Hand-over note after the visit to the refrigerator maker

They need the front cover of a through-the-door ice and water dispenser, delivered complete for their line and as a spare part: 100,000 a year. Valve, ice flap and auger stay in the refrigerator.

**The door (fixed)**
- Opening 275 wide x 345 high. Its edge is 21 mm deep on the left and 5 mm on the right. The pocket is 120 mm deep behind the skin.
- Door trim leaves 285 x 355 mm for the face, at most 5 mm proud.
- The ice port is 55 wide and 40 high, centred 37 mm right of the opening's middle. Its lower lip is 130 mm above the middle and 110 mm behind the skin; its face leans 17 degrees forward at the top.
- The water tube, 7.94 mm outside, hangs loose in the same column.
- Supply 12 V DC, 250 mA at most.

**In use**
- Pushing a glass starts water or ice, with nothing to select first. The push should be 3 to 8 N wherever the glass lands.
- A 150 mm glass, held upright, must fill with ice. Glass and hand need 140 mm of width. Ice needs a 45 mm clear passage.
- The glass is lit while it fills.
- Seven controls with indicators: ice type (two), two temperatures (five steps each), light, alarm, lock and filter reset. They must wipe clean.
- At least 30 ml of drips are held and emptied by hand.

**Duty**
- Wet kitchen, slamming door, food contact for ice.
- 100,000 pushes per outlet.
- Moving parts survive 50 N at their worst point: the push of IEC 60335-1, and the customer wants the same as a pull.
- 1 kg at most.
- It fits into the door without tools.

**Price**
They want to pay no more than 16 dollars, complete and tested.

**Design reasoning**

**One column for ice and water**

The ice port and the water tube arrive in the same column, so I measure from there: x = 0 on that column, y = 0 at the opening's mid-height, z = 0 on the cover's face. The rim is 280 x 350 mm, which laps the opening's edge by 2.5 mm all round, and it stands 3.5 mm proud of the skin.

Two outlets with nothing to select means two paddles. Side by side, both outlets would have to be led about 40 mm away from their feeds. One above the other, both stay in the column. From the top down I get the nozzle at y = 159, the water paddle's face from 150 to about 71, the ice outlet at 52, the ice paddle down to -64, and the drip tray's rim at about -157.

The controls could go across the top or down the side. A 73 mm strip across the top would push that whole stack down by 73 mm and leave 209 - 73 = 136 mm between ice outlet and tray, too little for a 150 mm glass. Down the left side, the strip uses width that the cup doesn't need: the recess is still 196 mm wide at the face and about 157 mm at the back wall, level with the ice outlet.

**Getting ice past the water paddle**

The funnel has to reach back to the port and still let ice out in front of the back wall. Its axis leans 12 degrees. The rear edge of its mouth lies about 7 mm below the port's lip and 3 mm clear of the port's face, and the mouth is about 62 mm wide inside for a 55 mm port. The spout is 55 mm across outside with 2.2 mm walls, so the bore is 50.6 mm.

I keep the funnel still and let the paddles move round it. A funnel that swings with the ice paddle would save a notch, but falling ice would shake the switch.

The spout passes just behind the water paddle's lower edge, with about 8 mm between them at rest. That edge is 92 mm below its pivot, so a swing of 4.1 degrees uses 92 x 0.072 = 6.6 mm of the gap. There is no room for more, and the port keeps me from moving the funnel back.

**Push, stroke and stops**

Both paddles hang from 6 mm pins, hidden behind the recess. Steel rods would be stiffer, but the price aim decides for pins moulded on the paddles. They snap from behind into saddles on the housing, and ears on the funnel then close the saddles.

Each paddle works a bought V3 microswitch with a 26 mm lever and gold contacts, since the current is only milliamperes. The lever's tip trips the switch 1.7 mm in, of 3.1 mm. The water paddle's lug moves it 37 x 0.0716 = 2.65 mm, less a 0.1 mm gap; the ice paddle's tail moves its lever 54 x 0.0506 = 2.73 mm, less the same gap. Ribs on the funnel stop each paddle right beside the lever's tip, about 0.5 mm before the lever runs out of travel, so the cup's force never goes through the switch.

Moulded plastic springs would creep under a constant preload, so the return springs are stainless torsion springs on the pins. The water spring is 1.3 mm wire, wound up 45 degrees at rest: 193,000 x 1.3⁴ x 0.125 / (10.8 x 8.3 x 5.8) = about 133 N mm. With the swing and the switch added, about 170 N mm trips it: 5.3 N at 32 mm below the pivot and 3 N at 57 mm. The ice paddle has a 1.6 mm spring on each arm, so that it doesn't twist. Together they give about 545 N mm at rest and 610 at the trip, or 3.5 N at the tip, 172 mm down.

A 50 N push on that tip puts 50 x 172 / 54 = 159 N on the two end stops. A 50 N pull puts 50 x 172 / 29 = 297 N on the two rest stops. I therefore give the ice paddle deep rims behind its plate that grow into its arms.

**Keys that wipe clean**

Seven push buttons would need seven sealed openings. I use touch keys behind a closed fascia, a 2 mm clear polycarbonate plate with a translucent ink that doesn't conduct. The board lies 7.5 mm behind it. Conductive foam pads, 10 mm thick when free, are squeezed to 7.5 mm and bridge the gap. A white reflector gives each of the 16 lamps its own cell.

The cup light is three white LEDs in series, which suits 12 V. They sit in front of the funnel and shine through its clear wall and out of the outlet.

**Water that misses the glass**

The tube snaps into two 7.8 mm seats in a hood, which aim the stream 10 degrees forward, away from the paddle. Drips down the back wall meet a ledge that leads them into the tray. The tray's basin starts 2.5 mm behind the face, so that it also lies under the nozzle. Its hooks hold it behind the back wall when the door slams; a lift of about 2.4 mm frees them.

**Making it at 100,000 a year**

That volume pays for steel injection moulds. Vacuum forming would make the recess, but not the saddles, bosses and clips behind it. The price keeps the resin plain: ABS for the housing, both paddles, tray, reflector and wire guard, the visible ones painted. The ice paddle's ABS has 20% glass fibre, for the 50 N pull. Only the fascia is polycarbonate, and only the funnel is clear copolyester, for food contact and light. Main walls are 2 to 2.5 mm, which also serves the mass limit, and most faces along the pull are drafted.

Microswitches, terminals, foam pads and 14 thread-forming 2.9 mm screws are bought. The boards are FR4, lacquered against damp except under the foam pads and the plug, which need bare contacts.

**Order of assembly**

The fascia is taped to the housing, which then lies face down. Reflector and board with its foam pads follow, with six screws. The water paddle snaps in with its spring, then the ice paddle with its two. Light board, switches and terminals go on the funnel at the bench. The funnel slides in from the top while a finger holds the ice paddle back, and takes four screws. Then the harness, already joined to the lamps and switches, plugs into the board, and the wire guard with two screws and the tray follow. At the door, three catches hook behind the right edge and three spring clips snap in on the left.

**Check against the brief**

- Face and depth: met. 280 x 350 mm, 3.5 mm proud, 109 mm behind the skin; 285 x 355, 5 and 120 mm are allowed.
- Ice port and tube: met, with a 62 mm mouth for the 55 mm port and 7.8 mm seats for the 7.94 mm tube. A 6.35 mm tube would not be gripped.
- Supply: to be tested. The boards are planned for 2 W / 12 V = 167 mA.
- Push of 3 to 8 N: missed in places. The water paddle needs about 11 N near its top edge and 2.3 N near its bend; the ice paddle needs about 10 N just under the outlet. Only paddles that move straight back would push alike everywhere, at the price of guides and room: does the buyer want them, or accept these forces?
- Stroke, which the brief leaves open, is short on the water paddle: 2.3 mm at 32 mm below the pivot. The funnel is the reason.
- 150 mm glass upright: partly missed. It trips the ice paddle, but the paddle's lower end holds it forward, so it stands under only the front part of the bore. Tall glasses have to be leaned in. The paddle's lower end must go about 20 mm further back, and the back wall must make way both behind the paddle and below it, with a longer tray to catch its drips; the pocket has the depth.
- Width for glass and hand: met, 157 mm at the narrowest for 140.
- Ice passage: met, 50.6 mm for 45.
- Light: met at the ice outlet, missed at the water paddle, where the glass gets only what the recess throws back. It needs its own LEDs beside the nozzle, within the 250 - 167 = 83 mA that are left; a sealed window for them and a way for their wires past the paddle's pins have to be worked out.
- Controls: met for wiping clean, with seven keys and 16 lamps behind one closed plate; touch through it is to be tested.
- Drips: met. 172 x 54 x 4.5 mm less the ribs is about 39 ml, for 30.
- 50 N: to be tested. The weak spot is a pull on the ice paddle's tip. I estimate about 28 MPa in the arms just below the pins, from plain bending: 50 x 166 / 2 / 148. The corners there are sharp, and a pull at one side of the tip loads one arm more, so the peak is higher. Plain ABS yields at 40 to 45, which leaves little for the peak, and would bend 25 mm. The ice paddle is therefore moulded in ABS with 20% glass fibre, good for about 70 MPa, or 70 / 28 = 2.5 times the plain bending, but not yet the peak. It is also stiffer, about 5.5 GPa against 2.3, so it bends about 25 x 2.3 / 5.5 = 10 mm. The corners need a radius, and the peak has to be worked out, with deeper arms if the resin can't carry it. Then it has to be pulled to prove it.
- 100,000 pushes, food contact, damp and the slamming door: to be tested. Ice also lands on the ice paddle, so its paint and resin must suit food too.
- Mass: to be tested; I estimate 0.8 kg.
- Fitting without tools: met for the cover itself, by clips and catches. The lead to the refrigerator, for supply, valve and auger, isn't in the model yet; it needs a plug that joins by hand.
- Price: not costed; parts, painting, assembly and testing have to be added up against the 16 dollars before release. Moulded pins, plain ABS for all mouldings but the ice paddle, fascia and funnel, stock switches, and one funnel that also carries switches, stops and light all serve it.

The housing's rim (3.5 mm) and the ice paddle's rims and arms are thicker than the other walls, so sink marks there need watching.

To the buyer: the model that follows doesn't yet have the deeper recess or the second light. Both hold up its release, because they change the moulds. So does the open question of the push, since guided paddles would change them too, and so do the ice paddle's arms and the missing lead.

design.py (build123d, millimetres) builds the pieces and their assembly, and ends with product, the parts list, where each made piece names the folder of its shop programs. Its other words: bodies: what moves as one, the first standing still; joins: how the copies of a body hold; joints: a tree, each at 0 in the pose drawn; after: joints that move first; holds_by: the pair that keeps a setting, or hand, or load; lifts_off: kept on by its weight, or free to be pulled out; stops: copies that meet at the end of a range; followers: pushed along until they touch; springs: their two ends; cables: drawn only; order: each copy with the way it comes from, and how far; show: about six seconds of the product at work; stands: false if it is held, hung or bolted down; mounted: what a wall, door or bench holds; comes_out: pulls right out; part_of: the larger machine; yearly: how many are made in a year; spec: the ratings, loads, sizes and flows of such a product; turn: leaves its place by turning. Part 1 of 2:

FILE: design.py
from functools import cache
from math import asin, atan2, cos, degrees, hypot, radians, sin, sqrt, tan

from build123d import *


# Places are (y, z) on the housing: x = 0 is the middle of the recess, y is up in the door, z = 0 is the face.
WALL, THIN = 2.5, 2
DRAFT, RIB_DRAFT = 1, 0.6
PLAY, LONG_PLAY, ROOT_R = 0.2, 0.4, 0.6
BUMP = 0.25  # each side of a snap's throat, which strips off the mould

# Rim and recess
WIDTH, HEIGHT, RIM_T, RIM_R, RIM_EDGE_R = 280, 350, 3.5, 5, 0.8
SEAT = 3  # the rim's back lies on the door's skin, in one plane all round
RIGHT = 103
LEFT = RIGHT - WIDTH
OPEN_W, OPEN_H, LIP_R = 196, 340, 1.5
SIDE_FLARE, KNEE_Z, KNEE_R, SIDE_DRAFT, END_DRAFT = 27, -13, 50, 8, 2
STEP_Y, STEP_Z, STEP_R = 137, -23, 5
CEILING, COVE_R = 30, 20  # the ceiling's slope from the pull
FLOOR_Z, BACK_SLOPE = -57.5, 12
CORNER_R, EDGE_R, FLOOR_R = 6, 5, 2
CHEEK_X, CHEEK_R, CHEEK_DRAFT = 43.7, 10, 2.5
CHEEK = [(150, -24), (74, -30), (61, -125), (150, -125)]
WINDOW_X, WINDOW_Y = 40.7, (63.5, 151.5)
HOOD_W, HOOD_Z, HOOD_Y, HOOD_TAPER, HOOD_RAKE = 21, -2.5, 159.5, 6, 10
TUBE_SEAT, TUBE_OFF = 7.8, 7.6  # the door's 7.94 mm (5/16 inch) water tube snaps into two seats, which aim it forward by the hood's rake
TUBE_MOUTH = [(4.5, -7), (6.8, -12), (7.2, -22)]
LEDGE, LEDGE_RAMP = (-152, -50), 45  # leads what runs down the back wall into the tray
TAB_X, TAB_Y, TAB_W, TAB_Z = -137, -170.5, 15, -22
GUSSET_Y, GUSSET = -169.5, [(-119.5, -3), (-119, -9), (-104, -9), (-85, -48), (-90, -3)]
CLIP_Y, CLIP_W, CLIP_L, CLIP_NOSE, BARB = (-110, 0, 110), 10, 22, 9.5, 2.5  # spring clips on the left
CLIP_X = LEFT + 2.5
CATCHES = {162: RIGHT + 1.5, 10: RIGHT - 1, -130: RIGHT - 1}  # y and reach of the fixed catches on the right
CATCH_Z, CATCH_LAND, CATCH_L = -9, 5, 26

# Screws: thread-forming, 2.9 mm
SCREW_D, SCREW_L, SWITCH_SCREW_L = 2.9, 8, 19
PILOT_D, FUNNEL_PILOT_D, CLEAR_D, BOSS_D = 2.3, 2.5, 3.2, 6.2

# Control strip
STRIP_W, BED_LIP, FASCIA_T = 73, 1, 2
FASCIA_W, FASCIA_H = STRIP_W - BED_LIP - 2 * LONG_PLAY, HEIGHT - 2 * (BED_LIP + LONG_PLAY)
FASCIA_X = LEFT + (STRIP_W + BED_LIP) / 2
KEYS = {116: 2, 80: 5, 42: 5, -22: 1, -56: 1, -90: 1, -124: 1}  # each key's y, and its number of lamps
BOARD_X, BOARD_W, BOARD_H, BOARD_T, BOARD_Z, BOARD_HOLE_D = -139, 60, 310, 1.6, -9.5, 3.7
BOARD_HOLES = [(x, y) for x in (-25.5, 25.5) for y in (-149, 10, 149)]
KEY_X, PAD, PAD_R, PAD_T = 10.5, 13, 1.5, 10  # drawn free, 1.25 into fascia and board, which squeeze it by a quarter
LAMP_X, LAMP_PITCH, CELL_W, CELL_WALL, CELL_DRAFT = -8.5, 6.5, 12, 1.5, 5
LAMPS = [(LAMP_X, y + LAMP_PITCH * (k - (n - 1) / 2)) for y, n in KEYS.items() for k in range(n)]
REFLECTOR_W, REFLECTOR_H, REFLECTOR_KEY = 40, 274, 5
REFLECTOR_T = -BOARD_Z - FASCIA_T - PLAY
RELIEF_X, RELIEF_W = 19, 9  # room for the reflector's gate mark
HARNESS_PLUG, PLUG_PITCH, PLUG_H = (0, 144), 2.5, 7  # XH series
GUARD_Y, GUARD_W, GUARD_L, GUARD_H, GUARD_FOOT = 160, 66, 34, 25, 11
GUARD_HOLES = [(-18, 6), (18, 6)]
GUARD_WAY = [(-27, 1), (-25, 4 - GUARD_H), (-7, 4 - GUARD_H), (-5, 1)]
GUARD_END = Plane((0, -GUARD_L, 0), z_dir=(0, 10, 1))

# Pivots: pins snap into saddles behind the recess, and the funnel's ears back them up
WATER_PIVOT, ICE_PIVOT = (163, -31), (108, -90)
PIN_D, PIN_PLAY, PIN_END, END_PLAY = 6, 0.25, 61.5, 0.4
SADDLE_X, SADDLE_W, SADDLE_T, SADDLE_TOP = 47, 13, 3, 2.2
EAR_GAP, EAR_SCREW_X, EAR_END, EAR_W, EAR_FLANGE, EAR_LEAD = 5.8, 65.5, 71, 12, (7.5, 3), 1
SADDLE_H, PILOT_L = (12, 32), (10, 15)  # water, ice
CAP = PIN_D / 2 + PLAY
SHOULDER_X = SADDLE_X - SADDLE_T / 2 - END_PLAY

# Torsion springs: wire, whole coils, moving and fixed leg, preload in degrees
COIL_BORE, COIL_X, COIL_GAP = 7, 51, 0.1
WATER_WIRE, WATER_COILS, WATER_LEGS, WATER_PRELOAD = 1.3, 5, (45, 8), 45
ICE_WIRE, ICE_COILS, ICE_LEGS, ICE_PRELOAD = 1.6, 4, (32, 20), 36  # one on each arm, so that the paddle doesn't twist
FORK_W, FORK_SLOT, LEG_LIP = 5.6, 2.2, 3  # a fork on the housing seats each fixed leg, and a lip keeps each moving leg on its paddle
WATER_FORK, ICE_FORK = (170, -28.5), (111, -80)

# Water paddle, about its pivot, which lies above its top edge, behind the housing's step
WATER_W, WATER_FACE, WATER_TOP, WATER_FOOT, WATER_BACK = 79.5, 15, -12.5, -92, -36
WATER_BEND_R, WATER_CORNER_R, WATER_RAKE = 15, 4, 5.5
NOTCH_R, NOTCH_Z = 30, -26
SCOOP_R, SCOOP_DEPTH, SCOOP_TILT = 13, 2.7, 16
HANGER_H, LUG_CORNER, LUG_T, WATER_ARM, WATER_SWING = 4, (-33, -25), 3, 37, 4.1
WATER_RIBS, WATER_RIB_L, WATER_RIB_H = [(-18, -46), (18, -46)], 64, 4

# Ice paddle, about its pivot
ICE_W, ICE_TIP, ICE_CORNER_R, ICE_EDGE_R = 79, -172, 6, 1
PLATE, PLATE_TILT, DISH_R = (-59, -2), 16, 190
HORN, SHELF_RAKE, BLEND_R, FUNNEL_GAP = (-46.5, 26), 8, 10, 1.5
ICE_RIM, SPINE, ICE_RIBS, ICE_RIB_PITCH = 4, [(-100, 2.5), (-60, -9), (-46, -12.5), (-8, -3)], 4, 15  # rims and ribs behind the plate
ARM_Y, ARM_T, ARM_H, TAIL_H, FINGER_Y, ICE_ARM, ICE_SWING = -40, 3.4, 14, 9, (27, 39), 54, 2.9

# Funnel, along its leaning axis
OUTLET, LEAN = (52, -60), 12
OUTLET_D, SPOUT_L, SPOUT_TAPER, FLARE, FUNNEL_T = 55, 22, 4, 25, 2.2
HOPPER_W, HOPPER_FRONT, HOPPER_BACK, HOPPER_R = 66, 31, -36, 5
MOUTH = [(171, -33), (171, -98), (118, -114)]
STOP_T, STOP_L, REST_ARM, PEG_D = 3, 9, 29, 4.4  # ribs that end the paddles' swing
LIGHT, LIGHT_AIM, LED_ROOM = (142, -40.5), 12, 7  # the light is aimed back, through the clear wall and out of the outlet
LIGHT_W, LIGHT_H, LIGHT_LEADS = 68, 10, (-20, -15.8)
WIRE_D, WIRE_WAY, WIRE_WAY_W = 1.3, (152.5, -40), 4

# V3 microswitch with a 26 mm lever: 3.1 holes at 22.2 x 10.3, tabs 4.8 x 0.5; the lever's tip trips it 1.7 mm in, of 3.1
SWITCH_L, SWITCH_H, SWITCH_T, SWITCH_HOLE = 27.8, 15.9, 10.3, 3.1
SWITCH_HOLES = [(11.1, -5.15), (-11.1, 5.15)]  # screw, pin
LEVER_HINGE, LEVER_L, LEVER_W, LEVER_T, LEVER_OFF, LEVER_TILT, LEVER_SWING = (-11.5, 8.2), 26, 4.4, 0.5, 0.9, 6.9, 6.8
PLUNGER_D, PLUNGER_X, PLUNGER_TOP = 3, 6.3, 10.85
BLADE_W, BLADE_T, BLADE_L, COMMON_X, OPEN_Y, SHUT_Y = 4.8, 0.5, 8, -9, -1.5, 4.5
SWITCH_X, SWITCH_GAP = 41.5, 0.1
FLAG_L, FLAG_T, FLAG_W, FLAG_REACH = 9, 3, 7, 11

# Drip tray: a dish on the floor of the recess, lifted a little to unhook it
TRAY_FRONT, TRAY_NOSE, TRAY_H, TRAY_L, TRAY_SET, TRAY_GAP = 6.5, 12, 12, 57.7, 0.5, 0.4
HOOK_X, HOOK_W, HOOK_Y, HOOK_DROP, TRAY_TIP = (-50, 50), 10, 62.5, 2.4, 2.2  # the hooks hang behind the back wall
TRAY_RIBS, TRAY_PITCH, TRAY_RIB_L, RIB = 13, 12, 34, 1.4


def slope(angle):
    return tan(radians(angle))


def polar(length, angle, start=(0, 0)):
    return start[0] + length * cos(radians(angle)), start[1] + length * sin(radians(angle))


def shifted(point, by):
    return point[0] + by[0], point[1] + by[1]


def ceiling_y(z, behind=0):
    return STEP_Y + (z - STEP_Z) * slope(CEILING) + behind / cos(radians(CEILING))


def back_z(y):
    return FLOOR_Z - (y - FLOOR_Y) * slope(BACK_SLOPE)


def side_x(z):
    """Half the width of the recess at a depth."""
    return OPEN_W / 2 + max(z, KNEE_Z) * slope(SIDE_FLARE) + min(z - KNEE_Z, 0) * slope(SIDE_DRAFT)


def lug_rest(z):
    """The point at a depth where the water paddle's lugs rest on the back of the ceiling."""
    return ceiling_y(z + WATER_PIVOT[1], WALL) - WATER_PIVOT[0], z


def nearest(sketch, point):
    return sketch.vertices().sort_by_distance(point)[0]


FLOOR_Y = -OPEN_H / 2 - FLOOR_Z * slope(END_DRAFT)
COVE_Z = back_z(ceiling_y(0)) / (1 + slope(CEILING) * slope(BACK_SLOPE))
PIVOTS = (WATER_PIVOT, ICE_PIVOT)
WATER_AT, ICE_AT = Pos(0, *WATER_PIVOT), Pos(0, *ICE_PIVOT)
FUNNEL_AT = Location((0, *OUTLET), (-LEAN, 0, 0))
LIGHT_ON = Location((0, *LIGHT), (90 + LIGHT_AIM, 0, 0))
SHELF = Plane(FUNNEL_AT.inverse() * LIGHT_ON).offset(BOARD_T + LED_ROOM)
HOOD_MOUTH = Plane((0, HOOD_Y, HOOD_Z), (-1, 0, 0), (0, *polar(1, -HOOD_RAKE)))
OVER = Rot(180, 0, 0)
WATER_END = (WATER_FOOT - (WATER_FACE - WATER_BACK) * slope(WATER_RAKE), WATER_BACK)
WATER_EDGE = [(WATER_TOP - WATER_CORNER_R - 1, 0), LUG_CORNER, lug_rest(LUG_CORNER[1]), (WATER_END[0] + WALL, WATER_BACK)]
HORN_BACK = (HORN[0] + WALL / cos(radians(SHELF_RAKE)), HORN[1])


def mount(x, touch, angle):
    """Where a switch lies beside the funnel: its lever runs along the angle, with its tip just short of the paddle."""
    tip = polar(LEVER_OFF, LEVER_TILT + 90, polar(LEVER_L, LEVER_TILT, LEVER_HINGE))
    return Plane((x, *touch), (0, *polar(1, angle)), (-1, 0, 0)).location * Pos(-tip[0], -tip[1] - SWITCH_GAP)


def inward(switch, place):
    """A place in the middle of a switch's thickness, with z toward the funnel."""
    return switch * Pos(0, 0, SWITCH_T / 2) * place * (OVER if switch.position.X < 0 else Location())


# Each paddle's end stop meets it beside the lever's tip, so that no play of pivots or ears comes between the two
WATER_TOUCH, ICE_TOUCH = (-WATER_ARM, LUG_CORNER[1]), (ICE_ARM, TAIL_H)
SWITCHES = [mount(SWITCH_X + SWITCH_T, shifted(WATER_TOUCH, WATER_PIVOT), 180), mount(-SWITCH_X, shifted(ICE_TOUCH, ICE_PIVOT), 0)]


def coil(wire, coils, legs, touch, gap, along):
    """Start angle, and radius, pitch, wrap and legs, of a torsion spring. Its moving leg lies over a corner of the paddle; its fixed leg ends on a face that runs along an angle, so far from the pivot."""
    out = COIL_BORE / 2 + wire
    start = degrees(atan2(touch[1], touch[0]) + asin(out / hypot(*touch))) - 90
    finish = along + 90 + degrees(asin((gap - out) / legs[1]))
    return start, ((COIL_BORE + wire) / 2, wire + COIL_GAP, 360 * coils + (start - finish) % 360, legs)


def spring_tips(radius, pitch, wrap, legs):
    return Vector(radius, -legs[0], 0), Vector(*polar(legs[1], wrap + 90, polar(radius, wrap)), pitch * wrap / 360)


def on_pin(side, pivot, start, size):
    """Where a spring lies on the left or the right pin."""
    return Plane((side * COIL_X + (side > 0) * spring_tips(*size)[1].Z, *pivot), (0, *polar(1, start)), (-1, 0, 0)).location


WATER_START, WATER_COIL = coil(WATER_WIRE, WATER_COILS, WATER_LEGS, LUG_CORNER, STEP_Z - WALL - WATER_PIVOT[1], 0)
ICE_START, ICE_COIL = coil(ICE_WIRE, ICE_COILS, ICE_LEGS, (FINGER_Y[0], 0), (ICE_PIVOT[0] - ceiling_y(ICE_PIVOT[1], WALL)) * cos(radians(CEILING)), 90 - CEILING)
WATER_SPRING = on_pin(1, WATER_PIVOT, WATER_START, WATER_COIL)
ICE_SPRINGS = [on_pin(side, ICE_PIVOT, ICE_START, ICE_COIL) for side in (-1, 1)]


@cache
def recess(grow):
    """The room for the cup, grown all round."""
    over = 10
    top = OPEN_H / 2 + over * slope(END_DRAFT)
    cove = (ceiling_y(COVE_Z), COVE_Z)
    with BuildPart() as room:
        with BuildSketch(Plane.YZ) as section:
            Polygon((-top, over), (FLOOR_Y, FLOOR_Z), cove, (STEP_Y, STEP_Z), (OPEN_H / 2 + STEP_Z * slope(END_DRAFT), STEP_Z), (top, over), align=None)
            offset(amount=grow, kind=Kind.INTERSECTION)
            fillet(nearest(section, (STEP_Y, STEP_Z)), STEP_R - grow)
            fillet(nearest(section, cove), COVE_R + grow)
        extrude(amount=WIDTH / 2, both=True)
        with BuildSketch(Plane.XZ) as section:
            Polygon(*[(s * side_x(z), z) for s in (-1, 1) for z in (-130, KNEE_Z, 20)[::s]], align=None)
            offset(amount=grow, kind=Kind.INTERSECTION)
            fillet(section.vertices().group_by(Axis.Y)[1], KNEE_R - grow)
        extrude(amount=HEIGHT, both=True, mode=Mode.INTERSECT)
        fillet(room.faces().sort_by(Axis.Y)[-1].edges().sort_by(Axis.Z)[1:-1], CORNER_R + grow)
        step = room.faces().filter_by(Plane.XY).sort_by(Axis.Z)[0]
        fillet(step.edges().sort_by(Axis.Y)[1:], EDGE_R + grow)
        fillet(room.faces().sort_by(Axis.Y)[0].edges().sort_by(Axis.Z)[:-1], FLOOR_R + grow)
        with BuildSketch(Plane.YZ) as section:  # drip ledge
            Polygon(LEDGE, polar(40, -LEDGE_RAMP, LEDGE), polar(40, -90 - END_DRAFT, LEDGE), align=None)
            offset(amount=-grow, kind=Kind.INTERSECTION)
            fillet(nearest(section, LEDGE), ROOT_R)
        extrude(amount=WIDTH / 2, both=True, mode=Mode.SUBTRACT)
        with BuildPart(mode=Mode.SUBTRACT) as cheeks:  # the cheeks that flank the paddles
            with BuildSketch(Plane.YZ) as section:
                Polygon(*CHEEK, align=None)
                offset(amount=-grow, kind=Kind.INTERSECTION)
                fillet(nearest(section, CHEEK[1]), CHEEK_R - grow)
            extrude(amount=WIDTH / 2, both=True)
            with BuildSketch(Plane.XZ):
                Polygon(*[(s * (CHEEK_X - grow + (STEP_Z - z) * slope(CHEEK_DRAFT)), z) for s in (-1, 1) for z in (-130, 0)[::s]], align=None)
            extrude(amount=HEIGHT, both=True, mode=Mode.INTERSECT)
            if not grow:
                fillet(cheeks.edges().sort_by_distance((0, *CHEEK[1])).filter_by(Axis.X, reverse=True)[:2], THIN)
    return room.part


def arch(width, front, depth):
    """An outline with a round nose at z = front, and drafted legs that run back."""
    r = width / 2
    with BuildSketch() as outline:
        with BuildLine():
            nose = CenterArc((0, front - r), r, END_DRAFT, 180 - 2 * END_DRAFT)
            Polyline(nose @ 1, nose @ 1 + (nose % 1) * depth, nose @ 0 - (nose % 0) * depth, nose @ 0)
        make_face()
    return outline.sketch


def keyhole(d, mouth):
    """A round seat, the throat that snaps round a pin or tube, and its lead-in."""
    half = [(d / 2 - BUMP, -sqrt(BUMP * (d - BUMP))), *mouth]
    with BuildSketch() as outline:
        Circle(d / 2)
        Polygon(*[(s * x, y) for s in (-1, 1) for x, y in half[::-s]], align=None)
    return outline.sketch


def fork(depth):
    """The seat of a spring's fixed leg, with a slot so deep."""
    with BuildPart() as seat:
        with BuildSketch():
            Rectangle(FORK_W, THIN)
        extrude(amount=12, taper=-RIB_DRAFT)
        with BuildSketch():
            Rectangle(FORK_SLOT, FORK_W)
        extrude(amount=depth, taper=RIB_DRAFT, mode=Mode.SUBTRACT)
    return seat.part


@cache
def hood():
    """The nozzle's hood, before it is hollowed."""
    with BuildPart() as body:
        with BuildSketch(Plane.XZ.offset(-OPEN_H / 2 - 1)):
            add(arch(HOOD_W, HOOD_Z, 20))
        extrude(amount=20, taper=HOOD_TAPER)
        split(bisect_by=HOOD_MOUTH)
    return body.part


def reflector_outline(grow):
    with BuildSketch() as outline:
        Rectangle(REFLECTOR_W, REFLECTOR_H)
        chamfer(nearest(outline, (REFLECTOR_W, REFLECTOR_H)), REFLECTOR_KEY)  # it goes in one way only
        fillet(outline.vertices(), 2.5)
        offset(amount=grow)
    return outline.sketch


def fascia_outline(grow):
    with BuildSketch() as outline:
        Rectangle(FASCIA_W + 2 * grow, FASCIA_H + 2 * grow)
        fillet(outline.vertices().group_by(Axis.X)[0], RIM_R - BED_LIP - LONG_PLAY + grow)
        fillet(outline.vertices().group_by(Axis.X)[-1], 0.5 + grow)
    return outline.sketch


def clip():
    """A spring clip that holds the cover in the door; its lead-in is 20 degrees, and a ramp of 70 lets it be prised out."""
    end = -CLIP_L - CLIP_NOSE
    with BuildPart() as arm:
        with BuildSketch(Plane.XZ):
            Polygon((0, 0), (0.2, 1 - CLIP_L), (-BARB, -CLIP_L), (-BARB, -CLIP_L - 1), (0.6, end), (1.6, end), (THIN, 0), align=None)
        extrude(amount=CLIP_W, both=True)
        with BuildSketch():
            Rectangle(CLIP_W, CLIP_W)
        extrude(amount=end, taper=END_DRAFT, mode=Mode.INTERSECT)
    return arm.part

def make_housing():
    strip_bosses = [(BOARD_X + x, y) for x, y in BOARD_HOLES] + [(BOARD_X + x, GUARD_Y + y) for x, y in GUARD_HOLES]
    bed_z = -FASCIA_T - WALL
    with BuildPart() as housing:
        with BuildSketch(Plane.XY.offset(-RIM_T)):
            with Locations((LEFT + WIDTH / 2, 0)):
                RectangleRounded(WIDTH, HEIGHT, RIM_R)
        extrude(amount=RIM_T, taper=DRAFT)
        fillet(housing.faces().sort_by(Axis.Z)[-1].edges(), RIM_EDGE_R)
        with BuildSketch(Plane.XY.offset(-RIM_T)):  # floor of the fascia's bed, inside the rim's seat
            with Locations((LEFT + SEAT, 0)):
                RectangleRounded(STRIP_W - BED_LIP, HEIGHT - 2 * SEAT, RIM_R - SEAT, align=(Align.MIN, Align.CENTER))
        extrude(amount=bed_z + RIM_T, taper=DRAFT)
        add(split(recess(WALL), Plane.XY.offset(-RIM_T), Keep.BOTTOM, mode=Mode.PRIVATE))
        for (y, z), reach in zip(PIVOTS, SADDLE_H):  # saddles and funnel bosses
            with BuildSketch(Plane.XY.offset(z - SADDLE_TOP)):
                with Locations((-SADDLE_X, y), (SADDLE_X, y)):
                    Rectangle(SADDLE_T, SADDLE_W)
            extrude(amount=reach, taper=-RIB_DRAFT)
            with BuildSketch(Plane.XY.offset(z - EAR_GAP)):
                with Locations((-EAR_SCREW_X, y), (EAR_SCREW_X, y)):
                    Circle(BOSS_D / 2)
            extrude(amount=reach + 2, taper=-RIB_DRAFT)
        with Locations((COIL_X, *WATER_FORK)):
            add(fork(STEP_Z - WALL - WATER_FORK[1]))
        with Locations(*[(spring.position.X - spring_tips(*ICE_COIL)[1].Z, *ICE_FORK) for spring in ICE_SPRINGS]):
            add(fork(12))
        with BuildPart():  # gusset between the strip and the recess
            with BuildSketch(Plane.XZ.offset(-GUSSET_Y)):
                Polygon(*GUSSET, align=None)
            extrude(amount=WALL, both=True)
            with BuildSketch(Plane.XY.offset(-RIM_T)):
                with Locations((0, GUSSET_Y)):
                    Rectangle(WIDTH, WALL)
            extrude(amount=GUSSET[3][1], taper=RIB_DRAFT, mode=Mode.INTERSECT)
        for y, reach in CATCHES.items():
            root = side_x(CATCH_Z - CATCH_L)
            with BuildPart():
                with BuildSketch(Plane.XZ.offset(-y)):
                    Polygon((root, CATCH_Z), (root, CATCH_Z - CATCH_L), (reach - 0.2, CATCH_Z - CATCH_LAND), (reach, CATCH_Z), align=None)
                extrude(amount=WALL, both=True)
                with BuildSketch(Plane.XY.offset(CATCH_Z)):
                    with Locations((RIGHT, y)):
                        Rectangle(50, THIN)
                extrude(amount=-CATCH_L, taper=RIB_DRAFT, mode=Mode.INTERSECT)
        add(recess(0), mode=Mode.SUBTRACT)
        fillet(housing.faces().sort_by(Axis.Z)[-1].inner_wires()[0].edges(), LIP_R)
        with BuildSketch(Plane.XY.offset(STEP_Z)):  # window for the paddles and the funnel
            with Locations((0, sum(WINDOW_Y) / 2)):
                RectangleRounded(2 * WINDOW_X, WINDOW_Y[1] - WINDOW_Y[0], 2)
        extrude(amount=-100, taper=-RIB_DRAFT, mode=Mode.SUBTRACT)
        with BuildSketch(Plane.XY.offset(FLOOR_Z)):  # slots for the tray's hooks, in the shelter of the ledge
            with Locations(*[(x, FLOOR_Y + TRAY_H - THIN - PLAY) for x in HOOK_X]):
                RectangleRounded(HOOK_W + 2, THIN + HOOK_DROP + 0.8, 1, align=(Align.CENTER, Align.MIN))
        extrude(amount=-10, taper=-DRAFT, mode=Mode.SUBTRACT)
        with BuildSketch(Plane((0, OPEN_H / 2 - 1.5, 0), (1, 0, 0), (0, *polar(-1, DRAFT)))):
            add(arch(HOOD_W - 2 * WALL - 2, HOOD_Z - WALL - 1, 20))
        hollow = extrude(amount=OPEN_H / 2 - WINDOW_Y[1], mode=Mode.SUBTRACT)
        add(split(hood(), Plane.XY.offset(STEP_Z - 1), mode=Mode.PRIVATE) - split(hollow, HOOD_MOUTH.offset(THIN), mode=Mode.PRIVATE))
        with BuildSketch(HOOD_MOUTH.offset(-1)):
            with Locations((0, -TUBE_OFF)):
                add(keyhole(TUBE_SEAT, TUBE_MOUTH))
        extrude(amount=20, mode=Mode.SUBTRACT)
        for (y, z), depth in zip(PIVOTS, PILOT_L):
            with BuildSketch(Plane(origin=(0, y, z), x_dir=(0, 1, 0), z_dir=(1, 0, 0))):
                add(keyhole(PIN_D + PIN_PLAY, [(PIN_D / 2 + 0.6, -CAP)]))
            extrude(amount=SADDLE_X + SADDLE_T, both=True, mode=Mode.SUBTRACT)
            with BuildSketch(Plane.XY.offset(z - EAR_GAP)):
                with Locations((-EAR_SCREW_X, y), (EAR_SCREW_X, y)):
                    Circle(PILOT_D / 2)
            extrude(amount=depth, taper=RIB_DRAFT, mode=Mode.SUBTRACT)
        with BuildSketch(Plane.XY.offset(-FASCIA_T)):
            with Locations((FASCIA_X, 0)):
                add(fascia_outline(LONG_PLAY))
        extrude(amount=FASCIA_T, taper=-RIB_DRAFT, mode=Mode.SUBTRACT)
        with BuildSketch(Plane.XY.offset(-FASCIA_T)):  # window for the reflector
            with Locations((BOARD_X, 0)):
                add(reflector_outline(LONG_PLAY))
            with Locations((BOARD_X + RELIEF_X, 0)):
                RectangleRounded(RELIEF_W, RELIEF_W, 2)
        extrude(amount=-WALL, taper=-DRAFT, mode=Mode.SUBTRACT)
        with BuildSketch(Plane.XY.offset(BOARD_Z)):
            with Locations(*strip_bosses):
                Circle(BOSS_D / 2)
        extrude(amount=bed_z - BOARD_Z, taper=-DRAFT)
        fillet(housing.edges(Select.LAST).filter_by(GeomType.CIRCLE).group_by(Axis.Z)[-1], ROOT_R)
        with Locations(*[(x, y, BOARD_Z) for x, y in strip_bosses]):
            Hole(PILOT_D / 2, -BOARD_Z)
        with Locations(*[(CLIP_X, y, -RIM_T) for y in CLIP_Y]):
            add(clip())
        for z, width, thick in ((bed_z, TAB_W, WALL), (TAB_Z, TAB_W - 6, WALL - 1)):  # tab that sits in the door's sill
            with BuildSketch(Plane.XY.offset(z)):
                with Locations((TAB_X, TAB_Y)):
                    Rectangle(width, thick)
        loft()
    return housing.part


def make_fascia():
    with BuildPart() as fascia:
        with BuildSketch():
            add(fascia_outline(0))
        extrude(amount=FASCIA_T, taper=DRAFT)
    return fascia.part


@cache
def water_body(inset):
    """The water paddle as a solid, or the room inside it."""
    rake = inset / cos(radians(WATER_RAKE))
    foot = (WATER_FOOT + rake - inset * slope(WATER_RAKE), WATER_FACE - inset)
    with BuildPart() as body:
        with BuildSketch(Plane.YZ) as section:
            Polygon((20, foot[1]), foot, (foot[0] - 70 * slope(WATER_RAKE), foot[1] - 70), (20, foot[1] - 70), align=None)
            fillet(nearest(section, foot), WATER_BEND_R - inset)
        extrude(amount=WATER_W, both=True)
        with BuildSketch(Plane.XY.offset(WATER_FACE)):
            with Locations((0, WATER_TOP - 60)):
                RectangleRounded(WATER_W - 2 * inset, 120 - 2 * inset, WATER_CORNER_R - inset)
        extrude(amount=-80, taper=-RIB_DRAFT, mode=Mode.INTERSECT)
        if not inset:
            fillet(body.faces().sort_by(Axis.Z)[-1].edges().sort_by(Axis.Y)[1:], 1.5)
        with Locations(Location((0, WATER_TOP, WATER_FACE - SCOOP_DEPTH), (-SCOOP_TILT, 0, 0))):  # scoop behind the water stream
            with Locations((0, 0, SCOOP_R)):
                Cylinder(SCOOP_R + inset, 60, rotation=(90, 0, 0), mode=Mode.SUBTRACT)
    return body.part


def pins(start):
    """A paddle's two pivot pins, with the webs that set its end play."""
    with BuildPart() as pair:
        with BuildSketch(Plane.YZ.offset(start)):
            Circle(PIN_D / 2)
        extrude(amount=PIN_END - start)
        chamfer(pair.edges().sort_by(Axis.X)[-1], 0.6)
        with BuildSketch():
            with Locations(((start + SHOULDER_X) / 2, 0)):
                Rectangle(SHOULDER_X - start, PIN_D + 4)
        extrude(amount=THIN, taper=DRAFT)
        mirror(about=Plane.YZ)
    return pair.part


def make_water_paddle():
    side = WATER_W / 2 - 0.2
    with BuildPart() as paddle:
        add(water_body(0))
        with BuildSketch(Plane.YZ):
            Polygon(*WATER_EDGE, (-100, WATER_BACK), (-100, 20), (0, 20), (0, 0), align=None)
        extrude(amount=WATER_W, both=True, mode=Mode.INTERSECT)
        for height in (HANGER_H, -PIN_D / 2):  # hangers up to the pivots
            with BuildSketch():
                with Locations(*[(s * (side - ARM_T / 2), WATER_TOP - WATER_CORNER_R) for s in (-1, 1)]):
                    Rectangle(ARM_T, PIN_D - WATER_TOP + WATER_CORNER_R, align=(Align.CENTER, Align.MIN))
            extrude(amount=height, taper=DRAFT)
        add(water_body(WALL), mode=Mode.SUBTRACT)
        with BuildSketch(Plane.XZ.offset(-WATER_FOOT - 8)):  # notch round the funnel
            add(arch(2 * NOTCH_R, NOTCH_Z + NOTCH_R, 20))
        extrude(amount=20, mode=Mode.SUBTRACT)
        with BuildSketch(Plane.XY.offset(WATER_FACE - WALL)):  # ribs behind the face
            with Locations(*WATER_RIBS):
                Rectangle(RIB, WATER_RIB_L)
        extrude(amount=-WATER_RIB_H, taper=DRAFT)
        with BuildSketch(Plane.YZ.offset(side - 1)):  # lugs: they rest on the housing, and the right one takes the spring and works the switch
            lead_in = Vector(LUG_CORNER) + (Vector(WATER_EDGE[0]) - Vector(LUG_CORNER)) * (LUG_T / -LUG_CORNER[1])
            Polygon(LUG_CORNER, lead_in, lug_rest(LUG_CORNER[1] + LUG_T), WATER_EDGE[2], align=None)
        mirror(extrude(amount=PIN_END - side + 1, dir=(1, 0, 0)), about=Plane.YZ)
        with BuildSketch(Plane.XY.offset(LUG_CORNER[1])):
            with Locations((PIN_END, LUG_CORNER[0])):
                Rectangle(RIB, 6, align=Align.MAX)
        extrude(amount=-LEG_LIP, taper=DRAFT)
        add(pins(side - 1))
    return paddle.part


@cache
def ice_front(grow):
    """The air before the ice paddle's dished face and under its horns."""
    with BuildPart() as air:
        with BuildSketch(Plane((0, *PLATE), (1, 0, 0), (0, *polar(-1, -PLATE_TILT)))):
            with Locations((0, DISH_R)):
                Circle(DISH_R + grow)
            Rectangle(200, 200, mode=Mode.INTERSECT)
        extrude(amount=170, both=True)
        split(bisect_by=Plane((0, *HORN), z_dir=(0, *polar(1, -SHELF_RAKE))).offset(grow), keep=Keep.BOTTOM)
        fillet(air.edges().filter_by(GeomType.ELLIPSE), BLEND_R + grow)
    return air.part


def spout_r(v):
    return OUTLET_D / 2 + v * slope(SPOUT_TAPER)


@cache
def ice_notch():
    """The room that the ice paddle leaves round the funnel's spout."""
    with BuildPart() as room:
        with BuildSketch(Plane(ICE_AT.inverse() * FUNNEL_AT)):
            Polygon((0, -5), (spout_r(-5) + FUNNEL_GAP, -5), (spout_r(18) + FUNNEL_GAP, 18), (0, 18), align=None)
        revolve(axis=Axis.Y.located(ICE_AT.inverse() * FUNNEL_AT))
    return room.part.rotate(Axis.Y.located(ICE_AT.inverse() * FUNNEL_AT), -90)


def make_ice_paddle():
    arm_x, tail_end = ICE_W / 2 - 0.4 - ARM_T / 2, ICE_ARM + 2
    toe = (ICE_TIP - 5, PLATE[1] - (ICE_TIP - 5 - PLATE[0]) * slope(PLATE_TILT) - WALL - 0.6)
    with BuildPart() as paddle:
        with BuildSketch(Plane.YZ):  # rims and ribs behind the plate; the rims grow into the arms
            Polygon(toe, *SPINE, (SPINE[-1][0], 0), (ARM_Y, 0), HORN_BACK, (HORN[0] - 5, HORN[1]), (toe[0], HORN[1] + 10), align=None)
        extrude(amount=ICE_W, both=True)
        with BuildPart(mode=Mode.SUBTRACT):
            with BuildSketch(Plane.XY.offset(HORN[1] + 8)):
                with Locations((0, ICE_TIP + 100)):
                    RectangleRounded(ICE_W - 2 * ICE_RIM, 200 - 2 * ICE_RIM, ICE_CORNER_R - ICE_RIM)
            extrude(amount=-50, taper=-RIB_DRAFT)
            with BuildSketch(Plane((0, *PLATE), (1, 0, 0), (0, *polar(1, 90 - PLATE_TILT)))):
                with GridLocations(ICE_RIB_PITCH, 0, ICE_RIBS, 1):
                    Rectangle(RIB + 0.2, 130, align=(Align.CENTER, Align.MAX))
            extrude(amount=-10, taper=DRAFT, mode=Mode.SUBTRACT)
        add(ice_front(WALL))
        with BuildSketch(Plane.XY.offset(HORN[1] + 8)):
            with Locations((0, ICE_TIP + 100)):
                RectangleRounded(ICE_W, 200, ICE_CORNER_R)
        extrude(amount=-50, taper=RIB_DRAFT, mode=Mode.INTERSECT)
        add(ice_front(0), mode=Mode.SUBTRACT)
        with Locations((0, HORN[0], HORN[1] + 10)):
            Box(2 * ICE_W, 20, 20, mode=Mode.SUBTRACT)
        dish = paddle.faces().filter_by(GeomType.CYLINDER).sort_by_distance((0, ICE_TIP, HORN[1] + 8))[0]
        fillet(dish.edges().sort_by(Axis.Y)[:-1], ICE_EDGE_R)
        add(ice_notch(), mode=Mode.SUBTRACT)
        with BuildPart():  # arms up to the pivots, and on as tails
            with BuildSketch() as arms:
                with Locations((-arm_x, ARM_Y - 3), (arm_x, ARM_Y - 3)):
                    Rectangle(ARM_T, tail_end - ARM_Y + 3, align=(Align.CENTER, Align.MIN))
            extrude(amount=ARM_H, taper=DRAFT)
            with BuildSketch(Plane.YZ):
                Polygon((0, ARM_H), (FINGER_Y[1], TAIL_H), (tail_end, TAIL_H), (tail_end, ARM_H), align=None)
            extrude(amount=ICE_W, both=True, mode=Mode.SUBTRACT)
        with BuildSketch() as pad:  # the left tail works the switch
            with Locations((-arm_x, ICE_ARM)):
                Rectangle(SWITCH_X + SWITCH_T - 1 - arm_x, 4, align=(Align.MAX, Align.CENTER))
            with Locations((-SHOULDER_X, 1)):
                Rectangle(THIN, ICE_ARM, align=Align.MIN)
        extrude(amount=TAIL_H, taper=DRAFT)
        with BuildSketch():  # a floor under each tail, with a finger for the spring's leg
            Polygon((-arm_x, 1), (-SHOULDER_X, 1), *[(-x, y) for k, y in zip((1, -1), FINGER_Y) for x in (SHOULDER_X, PIN_END)[::k]], (-SHOULDER_X, tail_end), (-arm_x, tail_end), align=None)
            mirror(about=Plane.YZ)
            add([arms.sketch, pad.sketch])
        extrude(amount=-PIN_D / 2, taper=DRAFT)
        with BuildSketch():
            with Locations(*[(s * (PIN_END - RIB / 2), sum(FINGER_Y) / 2) for s in (-1, 1)]):
                Rectangle(RIB, FINGER_Y[1] - FINGER_Y[0])
        extrude(amount=LEG_LIP, taper=DRAFT)
        add(pins(arm_x))
    return paddle.part


@cache
def chute(inset):
    """Spout, flare and hopper as a solid, or the passage through them."""
    flare = SPOUT_L + inset * slope((FLARE + SPOUT_TAPER) / 2)
    crown = HOPPER_W / 2 * slope(DRAFT)
    with BuildPart() as body:
        with BuildSketch(Plane.YZ):
            Polygon((-10, 0), (-10, spout_r(-10) - inset), (flare, spout_r(flare) - inset), (140, spout_r(flare) - inset + (140 - flare) * slope(FLARE)), (140, 0), align=None)
        revolve(axis=Axis.Y)
        with BuildSketch(Plane.XZ.offset(-SPOUT_L + 40)) as section:
            half = HOPPER_W / 2 - 0.5
            Polygon((0, HOPPER_FRONT), (-half, HOPPER_FRONT - crown), (-half, HOPPER_BACK + crown), (0, HOPPER_BACK), (half, HOPPER_BACK + crown), (half, HOPPER_FRONT - crown), align=None)
            offset(amount=-inset - 1.1, kind=Kind.INTERSECTION)
            fillet([v for v in section.vertices() if abs(v.X) > 1], HOPPER_R - inset)
        extrude(amount=-160, taper=-DRAFT, mode=Mode.INTERSECT)
    return body.part


@cache
def light_well():
    """The pocket for the light board, in front of the hopper; its floor drains to the front."""
    with BuildPart() as well:
        with BuildSketch(Plane.XZ.offset(-60)):
            with Locations((0, HOPPER_FRONT + 1.5)):
                RectangleRounded(HOPPER_W - 3.4, 40, 2, align=(Align.CENTER, Align.MIN))
        extrude(amount=-85, taper=-RIB_DRAFT)
        split(bisect_by=SHELF, keep=Keep.BOTTOM)
    return well.part


def make_funnel():
    side_view = Plane(FUNNEL_AT.inverse() * Plane.YZ.location)  # for places on the housing
    stops = [(Location(WATER_PIVOT, WATER_SWING) * Pos(*WATER_TOUCH), WINDOW_X),
             (Pos(*ICE_PIVOT) * Pos(REST_ARM, -PIN_D / 2), COIL_X),
             (Location(ICE_PIVOT, ICE_SWING) * Location(ICE_TOUCH, 180), WINDOW_X)]
    wall_x = HOPPER_W / 2 - 0.5
    root, lip = [tuple(SHELF.from_local_coords((0, y, WALL)))[1:] for y in (-11, 25)]
    with BuildPart() as funnel:
        add(chute(0))
        with BuildSketch(Plane.YZ):  # fins and shelf for the light
            Polygon(root, (140, root[1]), (140, 70), lip, align=None)
        extrude(amount=HOPPER_W / 2 + 1.2, both=True, taper=DRAFT)
        with BuildPart(mode=Mode.INTERSECT):
            with BuildSketch(side_view):
                Polygon((OUTLET[0], -20), (100, -20), (100, MOUTH[0][1]), *MOUTH, (OUTLET[0], MOUTH[2][1]), align=None)
            extrude(amount=HOPPER_W, both=True, taper=RIB_DRAFT)
        with Locations(*[FUNNEL_AT.inverse() * Pos(0, *pivot) for pivot in PIVOTS]):
            add([ear(-1), ear(1)])
        add(light_well(), mode=Mode.SUBTRACT)
        with BuildSketch(SHELF.offset(-LED_ROOM)):  # a slot in each fin takes the light board
            with Locations((0, -LIGHT_H / 2)):
                Rectangle(LIGHT_W + 2, 2 * LIGHT_H, align=(Align.CENTER, Align.MIN))
        extrude(amount=-BOARD_T - PLAY, mode=Mode.SUBTRACT)
        for place, reach in stops:  # the water paddle's end, the ice paddle's rest under its springs, and its end
            with BuildSketch(side_view.offset(wall_x)):
                with Locations(place):
                    RectangleRounded(STOP_T, STOP_L, 0.5, align=(Align.CENTER, Align.MAX))
                offset(amount=(ICE_W / 2 - ARM_T - wall_x) * slope(RIB_DRAFT))
            mirror(extrude(amount=reach - wall_x, taper=RIB_DRAFT), about=Plane.YZ)
        for switch in SWITCHES:  # each switch sits on a screw boss and a pin
            boss, peg = [Plane(FUNNEL_AT.inverse() * inward(switch, Pos(hole))).offset(SWITCH_T / 2) for hole in SWITCH_HOLES]
            for seat, d in ((boss, BOSS_D), (peg, PEG_D)):
                with BuildSketch(seat):
                    Circle(d / 2)
                extrude(amount=SWITCH_X - wall_x, taper=-DRAFT)
            with BuildSketch(peg):
                Circle((SWITCH_HOLE - PLAY) / 2)
            extrude(amount=-5, taper=DRAFT)
            with Locations(boss.location * OVER):
                Hole(FUNNEL_PILOT_D / 2, SWITCH_SCREW_L - SWITCH_T + 0.7)
        with BuildSketch(side_view):  # slots that guide the wires
            with Locations(Pos(*WIRE_WAY) * Pos(0, 4)):
                SlotCenterToCenter(10, WIRE_WAY_W, rotation=90)
        extrude(amount=HOPPER_W, both=True, mode=Mode.SUBTRACT)
        add(chute(FUNNEL_T), mode=Mode.SUBTRACT)
    return funnel.part

@cache
def ear(side):
    """One of the funnel's four ears, about the pivot that it backs up."""
    root, cap_end, back = HOPPER_W / 2 - HOPPER_R, SADDLE_X + SADDLE_T / 2, -EAR_GAP - THIN
    with BuildPart() as body:
        for x, flange in zip((root, EAR_END), EAR_FLANGE):
            half = [(EAR_W / 2 - EAR_LEAD, -EAR_GAP), (EAR_W / 2, -EAR_GAP - EAR_LEAD), (EAR_W / 2, back - flange), (EAR_W / 2 - THIN, back - flange), (EAR_W / 2 - THIN, back)]
            with BuildSketch(Plane.YZ.offset(side * x)):
                Polygon(*[(s * y, z) for s in (-1, 1) for y, z in half[::-s]], align=None)
                offset(amount=(EAR_SCREW_X - x) * slope(RIB_DRAFT), kind=Kind.INTERSECTION)
        loft(ruled=True)
        with BuildSketch(Plane.YZ.offset(side * root)):  # the cap behind the pin
            with Locations((0, -CAP)):
                Rectangle(WALL, 4, align=(Align.CENTER, Align.MAX))
        extrude(amount=side * (cap_end - root), taper=RIB_DRAFT)
        with BuildSketch():
            with Locations((side * (EAR_SCREW_X + 5), 0)):
                SlotCenterToCenter(10 + 2 * PLAY, CLEAR_D)
        extrude(amount=-15, mode=Mode.SUBTRACT)
    return body.part


def torsion_spring(wire, radius, pitch, wrap, legs):
    first, last = spring_tips(radius, pitch, wrap, legs)
    with BuildPart() as spring:
        with BuildLine() as path:
            turns = Helix(pitch, pitch * wrap / 360, radius)
            Line(first, turns @ 0)
            Line(turns @ 1, last)
        with BuildSketch(Plane(first, z_dir=(0, 1, 0))):
            Circle(wire / 2)
        sweep(path=path.wire())
    return spring.part


def make_water_spring():
    return torsion_spring(WATER_WIRE, *WATER_COIL)


def make_ice_spring():
    return torsion_spring(ICE_WIRE, *ICE_COIL)


@cache
def tray_body(inset):
    with BuildPart() as body:
        with BuildSketch(Plane.XY.offset(TRAY_H)) as plan:
            Polygon(*[(s * (side_x(-y - TRAY_SET) - TRAY_GAP), y) for s in (1, -1) for y in (0, -KNEE_Z - TRAY_SET, TRAY_L)[::s]], align=None)
            offset(amount=-inset, kind=Kind.INTERSECTION)
            fillet(plan.vertices().group_by(Axis.Y)[1], KNEE_R + inset)
            fillet(plan.vertices().group_by(Axis.Y)[-1], 6 - inset)
            fillet(plan.vertices().group_by(Axis.Y)[0], 2.8 - inset)
        extrude(amount=inset - TRAY_H, taper=END_DRAFT)
        fillet(body.faces().sort_by(Axis.Z)[0].edges(), 2.5 - inset)
    return body.part


def tray_top(y):
    """The height of the bevel that rises from the tray's front edge."""
    return TRAY_FRONT + (TRAY_H - TRAY_FRONT) * y / TRAY_NOSE


def make_drip_tray():
    root = TRAY_L - HOOK_Y - 1.5
    with BuildPart() as tray:
        add(tray_body(0))
        with BuildSketch(Plane.YZ):
            Polygon((-1, tray_top(-1)), (TRAY_NOSE, TRAY_H), (-1, TRAY_H), align=None)
        extrude(amount=WIDTH, both=True, mode=Mode.SUBTRACT)
        bevel, rim = tray.faces().sort_by(Axis.Z)[-2:]
        fillet(set(bevel.edges()) ^ set(rim.edges()), 1)
        add(tray_body(THIN), mode=Mode.SUBTRACT)  # the basin reaches forward under the water nozzle
        with BuildSketch(Plane.XY.offset(THIN)):  # ribs for the cup to stand on, level with the rim
            with Locations((0, (TRAY_NOSE + TRAY_L) / 2)):
                with GridLocations(TRAY_PITCH, 0, TRAY_RIBS, 1):
                    SlotOverall(TRAY_RIB_L, RIB, rotation=90)
        extrude(amount=TRAY_H - THIN, taper=DRAFT)
        fillet(tray.edges(Select.LAST).group_by(Axis.Z)[0], ROOT_R)
        for x in HOOK_X:
            with BuildSketch(Plane.YZ.offset(x)):
                with Locations((HOOK_Y, TRAY_H - THIN)):
                    Polygon((root, 0), (0, 0), (0.1, -HOOK_DROP), (1, -HOOK_DROP), (4, 1), (4, THIN), (root, THIN), align=None)
            extrude(amount=HOOK_W / 2, both=True)
    return tray.part


def make_reflector():
    with BuildPart() as reflector:
        with BuildSketch():
            add(reflector_outline(0))
        extrude(amount=-REFLECTOR_T, taper=DRAFT)
        with BuildSketch(Plane.XY.offset(-THIN)):
            add(reflector_outline(-CELL_WALL))
        extrude(amount=-REFLECTOR_T, taper=-DRAFT, mode=Mode.SUBTRACT)
        with BuildSketch():
            for y, lamps in KEYS.items():
                with Locations((LAMP_X, y)):
                    Rectangle(CELL_W + 2 * CELL_WALL, lamps * LAMP_PITCH + CELL_WALL)
        extrude(amount=-REFLECTOR_T, taper=CELL_DRAFT)
        with BuildSketch():
            with Locations(*LAMPS):
                Rectangle(CELL_W, LAMP_PITCH - CELL_WALL)
        extrude(amount=-REFLECTOR_T, taper=CELL_DRAFT, mode=Mode.SUBTRACT)
        with BuildSketch():
            with Locations(*[(KEY_X, y) for y in KEYS]):
                RectangleRounded(PAD + 1, PAD + 1, PAD_R)
        extrude(amount=-THIN, taper=-DRAFT, mode=Mode.SUBTRACT)
    return reflector.part


def make_touch_pad():
    with BuildPart() as pad:
        with BuildSketch():
            RectangleRounded(PAD, PAD, PAD_R)
        extrude(amount=PAD_T)
    return pad.part


def make_display_board():
    with BuildPart() as board:
        with BuildSketch():
            Rectangle(BOARD_W, BOARD_H)
            with Locations(*BOARD_HOLES):
                Circle(BOARD_HOLE_D / 2, mode=Mode.SUBTRACT)
        extrude(amount=BOARD_T)
    return board.part


def make_light_board():
    with BuildPart() as board:
        with BuildSketch():
            Rectangle(LIGHT_W, LIGHT_H)
        extrude(amount=BOARD_T)
    return board.part


@cache
def guard_body(inset):
    with BuildPart() as body:
        with BuildSketch():
            with Locations((0, -GUARD_L)):
                RectangleRounded(GUARD_W - 2 * inset, 2 * (GUARD_L - inset), 4 - inset)
        extrude(amount=inset - GUARD_H, taper=3)
        fillet(body.faces().sort_by(Axis.Z)[0].edges(), 2.6 - inset)
    return body.part


def make_wire_guard():
    with BuildPart() as guard:
        add(guard_body(0))
        with BuildSketch():
            with Locations((0, GUARD_FOOT / 2 - 2)):
                RectangleRounded(GUARD_W - 16, GUARD_FOOT + 4, 3)
        extrude(amount=-THIN, taper=DRAFT)
        add(guard_body(THIN), mode=Mode.SUBTRACT)
        split(bisect_by=GUARD_END)
        with BuildSketch(Plane.YZ):  # way out for the wires
            Polygon(*GUARD_WAY, align=None)
        extrude(amount=GUARD_W, dir=(1, 0, 0), mode=Mode.SUBTRACT)
        with Locations(*GUARD_HOLES):
            Hole(CLEAR_D / 2, THIN)
    return guard.part


def make_switch_body():
    mid = SWITCH_T / 2
    with BuildPart() as body:
        with BuildSketch():
            RectangleRounded(SWITCH_L, SWITCH_H, 1)
        extrude(amount=SWITCH_T)
        with Locations(*[(*LEVER_HINGE, z) for z in (1.2, SWITCH_T - 1.2)]):
            Box(3, 2, 2.4)
        with Locations((*LEVER_HINGE, mid)):
            Cylinder(0.8, SWITCH_T - 2, mode=Mode.SUBTRACT)
        with Locations(*SWITCH_HOLES):
            Hole(SWITCH_HOLE / 2)
        with Locations((PLUNGER_X, SWITCH_H / 2, mid)):
            Cylinder(PLUNGER_D / 2 + 0.5, 12, rotation=(90, 0, 0), mode=Mode.SUBTRACT)
        with Locations((COMMON_X, -(SWITCH_H + BLADE_L) / 2, mid)):
            Box(BLADE_T, BLADE_L, BLADE_W)
        with Locations(*[((SWITCH_L + BLADE_L) / 2, y, mid) for y in (SHUT_Y, OPEN_Y)]):
            Box(BLADE_L, BLADE_T, BLADE_W)
    return body.part


def make_switch_lever():
    with BuildPart() as lever:
        with Locations(Location((*LEVER_HINGE, SWITCH_T / 2), (0, 0, LEVER_TILT))):
            Cylinder(0.7, SWITCH_T - 2.2)
            with Locations((0, LEVER_OFF)):
                Box(LEVER_L, LEVER_T, LEVER_W, align=(Align.MIN, Align.MAX, Align.CENTER))
        with Locations(Location((PLUNGER_X, PLUNGER_TOP, SWITCH_T / 2), (90, 0, 0))):
            Cylinder(PLUNGER_D / 2, 4, align=(Align.CENTER, Align.CENTER, Align.MIN))
    return lever.part


def make_flag_terminal():
    with BuildPart() as flag:
        with Locations((FLAG_L / 2, 0, 0)):
            Box(FLAG_L, FLAG_T, FLAG_W)
        with Locations((FLAG_L - FLAG_T / 2 - 0.5, 0, -FLAG_REACH)):
            Cylinder(FLAG_T / 2 - 0.1, FLAG_REACH - FLAG_W / 2, align=(Align.CENTER, Align.CENTER, Align.MIN))
        Box(2 * BLADE_L, BLADE_T - 0.04, BLADE_W, mode=Mode.SUBTRACT)
    return flag.part


def make_screw(length=SCREW_L):
    with BuildPart() as screw:
        with BuildSketch(Plane.XZ):
            Polygon((0, -length), (0.3, -length), (SCREW_D / 2, 2.3 - length), (SCREW_D / 2, 0), (2.75, 0), (2.75, 1.4), (1.8, 2.4), (0, 2.4), align=None)
        revolve(axis=Axis.Z)
        with BuildSketch(Plane.XY.offset(2.4)):
            Rectangle(3, 0.7)
            Rectangle(0.7, 3)
        extrude(amount=-1.4, mode=Mode.SUBTRACT)
    return screw.part


def make_switch_screw():
    return make_screw(SWITCH_SCREW_L)


# Where the pieces lie
LIFT = 112.4
HOME = Pos(0, 0, LIFT)
BOARD_AT = HOME * Pos(BOARD_X, 0, BOARD_Z - BOARD_T)
GUARD_AT = HOME * Pos(BOARD_X, GUARD_Y, BOARD_Z)
LIGHT_AT = HOME * LIGHT_ON
TRAY_AT = HOME * Location((0, -OPEN_H / 2, 0), (-90 + END_DRAFT, 0, 0)) * Pos(0, TRAY_SET, 0)
BLADES = [Location((COMMON_X, -SWITCH_H / 2), -90), Pos(SWITCH_L / 2, OPEN_Y)]
FLAGS = [HOME * inward(switch, blade) for switch in SWITCHES for blade in BLADES]

if __name__ == "__main__":
    screw, switch_screw, pad, flag = make_screw(), make_switch_screw(), make_touch_pad(), make_flag_terminal()
    switch_body, lever, ice_spring = make_switch_body(), make_switch_lever(), make_ice_spring()
    assembly = Compound(children=[
        HOME * make_housing(),  # Housing-1
        HOME * Pos(FASCIA_X, 0, -FASCIA_T) * make_fascia(),  # Fascia-1
        HOME * WATER_AT * make_water_paddle(),  # Water paddle-1
        HOME * ICE_AT * make_ice_paddle(),  # Ice paddle-1
        HOME * FUNNEL_AT * make_funnel(),  # Funnel-1
        TRAY_AT * make_drip_tray(),  # Drip tray-1
        HOME * WATER_SPRING * make_water_spring(),  # Water spring-1
        *[HOME * place * ice_spring for place in ICE_SPRINGS],  # Ice spring
        HOME * Pos(BOARD_X, 0, BOARD_Z + REFLECTOR_T) * make_reflector(),  # Reflector-1
        BOARD_AT * make_display_board(),  # Display board-1
        LIGHT_AT * make_light_board(),  # Light board-1
        GUARD_AT * make_wire_guard(),  # Wire guard-1
        *[BOARD_AT * Pos(KEY_X, y, BOARD_T - (PAD_T + BOARD_Z + FASCIA_T) / 2) * pad for y in KEYS],  # Touch pad
        *[HOME * place * switch_body for place in SWITCHES],  # Microswitch body
        *[HOME * place * lever for place in SWITCHES],  # Microswitch lever
        *[place * flag for place in FLAGS],  # Flag terminal
        *[HOME * inward(place, Pos(SWITCH_HOLES[0])) * Pos(0, 0, -SWITCH_T / 2) * OVER * switch_screw for place in SWITCHES],  # Switch screw
        *[BOARD_AT * Pos(x, y) * OVER * screw for x, y in BOARD_HOLES],  # Screw
        *[GUARD_AT * Pos(x, y, -THIN) * OVER * screw for x, y in GUARD_HOLES],  # Screw
        *[HOME * Pos(s * EAR_SCREW_X, y, z - EAR_GAP - THIN) * OVER * screw for y, z in PIVOTS for s in (-1, 1)],  # Screw
    ])


def spot(place, point=(0, 0, 0)):
    return tuple((place * Pos(point)).position)


def way(place, direction):
    return tuple(Vector(spot(place, direction)) - Vector(spot(place)))


def copies(name, first, last):
    return [f"{name}-{k}" for k in range(first, last + 1)]


def harness(pin, colour, *points):
    """A lead from a pin of the harness plug, out of the guard, and on through points (place, way)."""
    x, y, lane = BOARD_X + HARNESS_PLUG[0] + (pin - 3.5) * PLUG_PITCH, HARNESS_PLUG[1], (3.5 - pin) * 1.6
    start = [((x, y, BOARD_Z - BOARD_T - PLUG_H), BEHIND), ((x + 7, y + lane, -26), ACROSS), ((-100, y + lane, -28), ACROSS), ((-78, y + 5 + lane, -40), (1, 0.1, -0.3))]
    return {"d": WIRE_D, "finish": f"{colour} plastic", "through": [["frame", spot(HOME, p), list(to)] for p, to in start] + [["frame", *point] for point in points]}


def in_slot(x, y, z):
    return spot(HOME, (x, WIRE_WAY[0] + y, WIRE_WAY[1] + z)), ACROSS


def into(place, point, heading, lead=7):
    """The last two points of a wire that runs straight into its terminal."""
    return [(spot(place, Vector(point) - Vector(heading) * back), way(place, heading)) for back in (lead, 0)]


BARREL = (FLAG_L - FLAG_T / 2 - 0.5, 0, -FLAG_REACH)
METALLIC = "#57545c paint"
MICROSWITCH = "lever microswitch V3, lever 26 mm, 0.7 N, gold contacts 0.1 A 125 V, tabs 4.8"
BEHIND, BEFORE, ACROSS = [0, 0, -1], [0, 0, 1], [1, 0, 0]
TRAY_TOE, TRAY_OUT = spot(TRAY_AT, (0, 2.5, 0)), way(TRAY_AT, (0, -1, 0))

product = {
    "name": "Refrigerator ice and water dispenser cover",
    "yearly": 100000,
    "part_of": "refrigerator door",
    "stands": False,
    "mounted": ["Housing-1"],
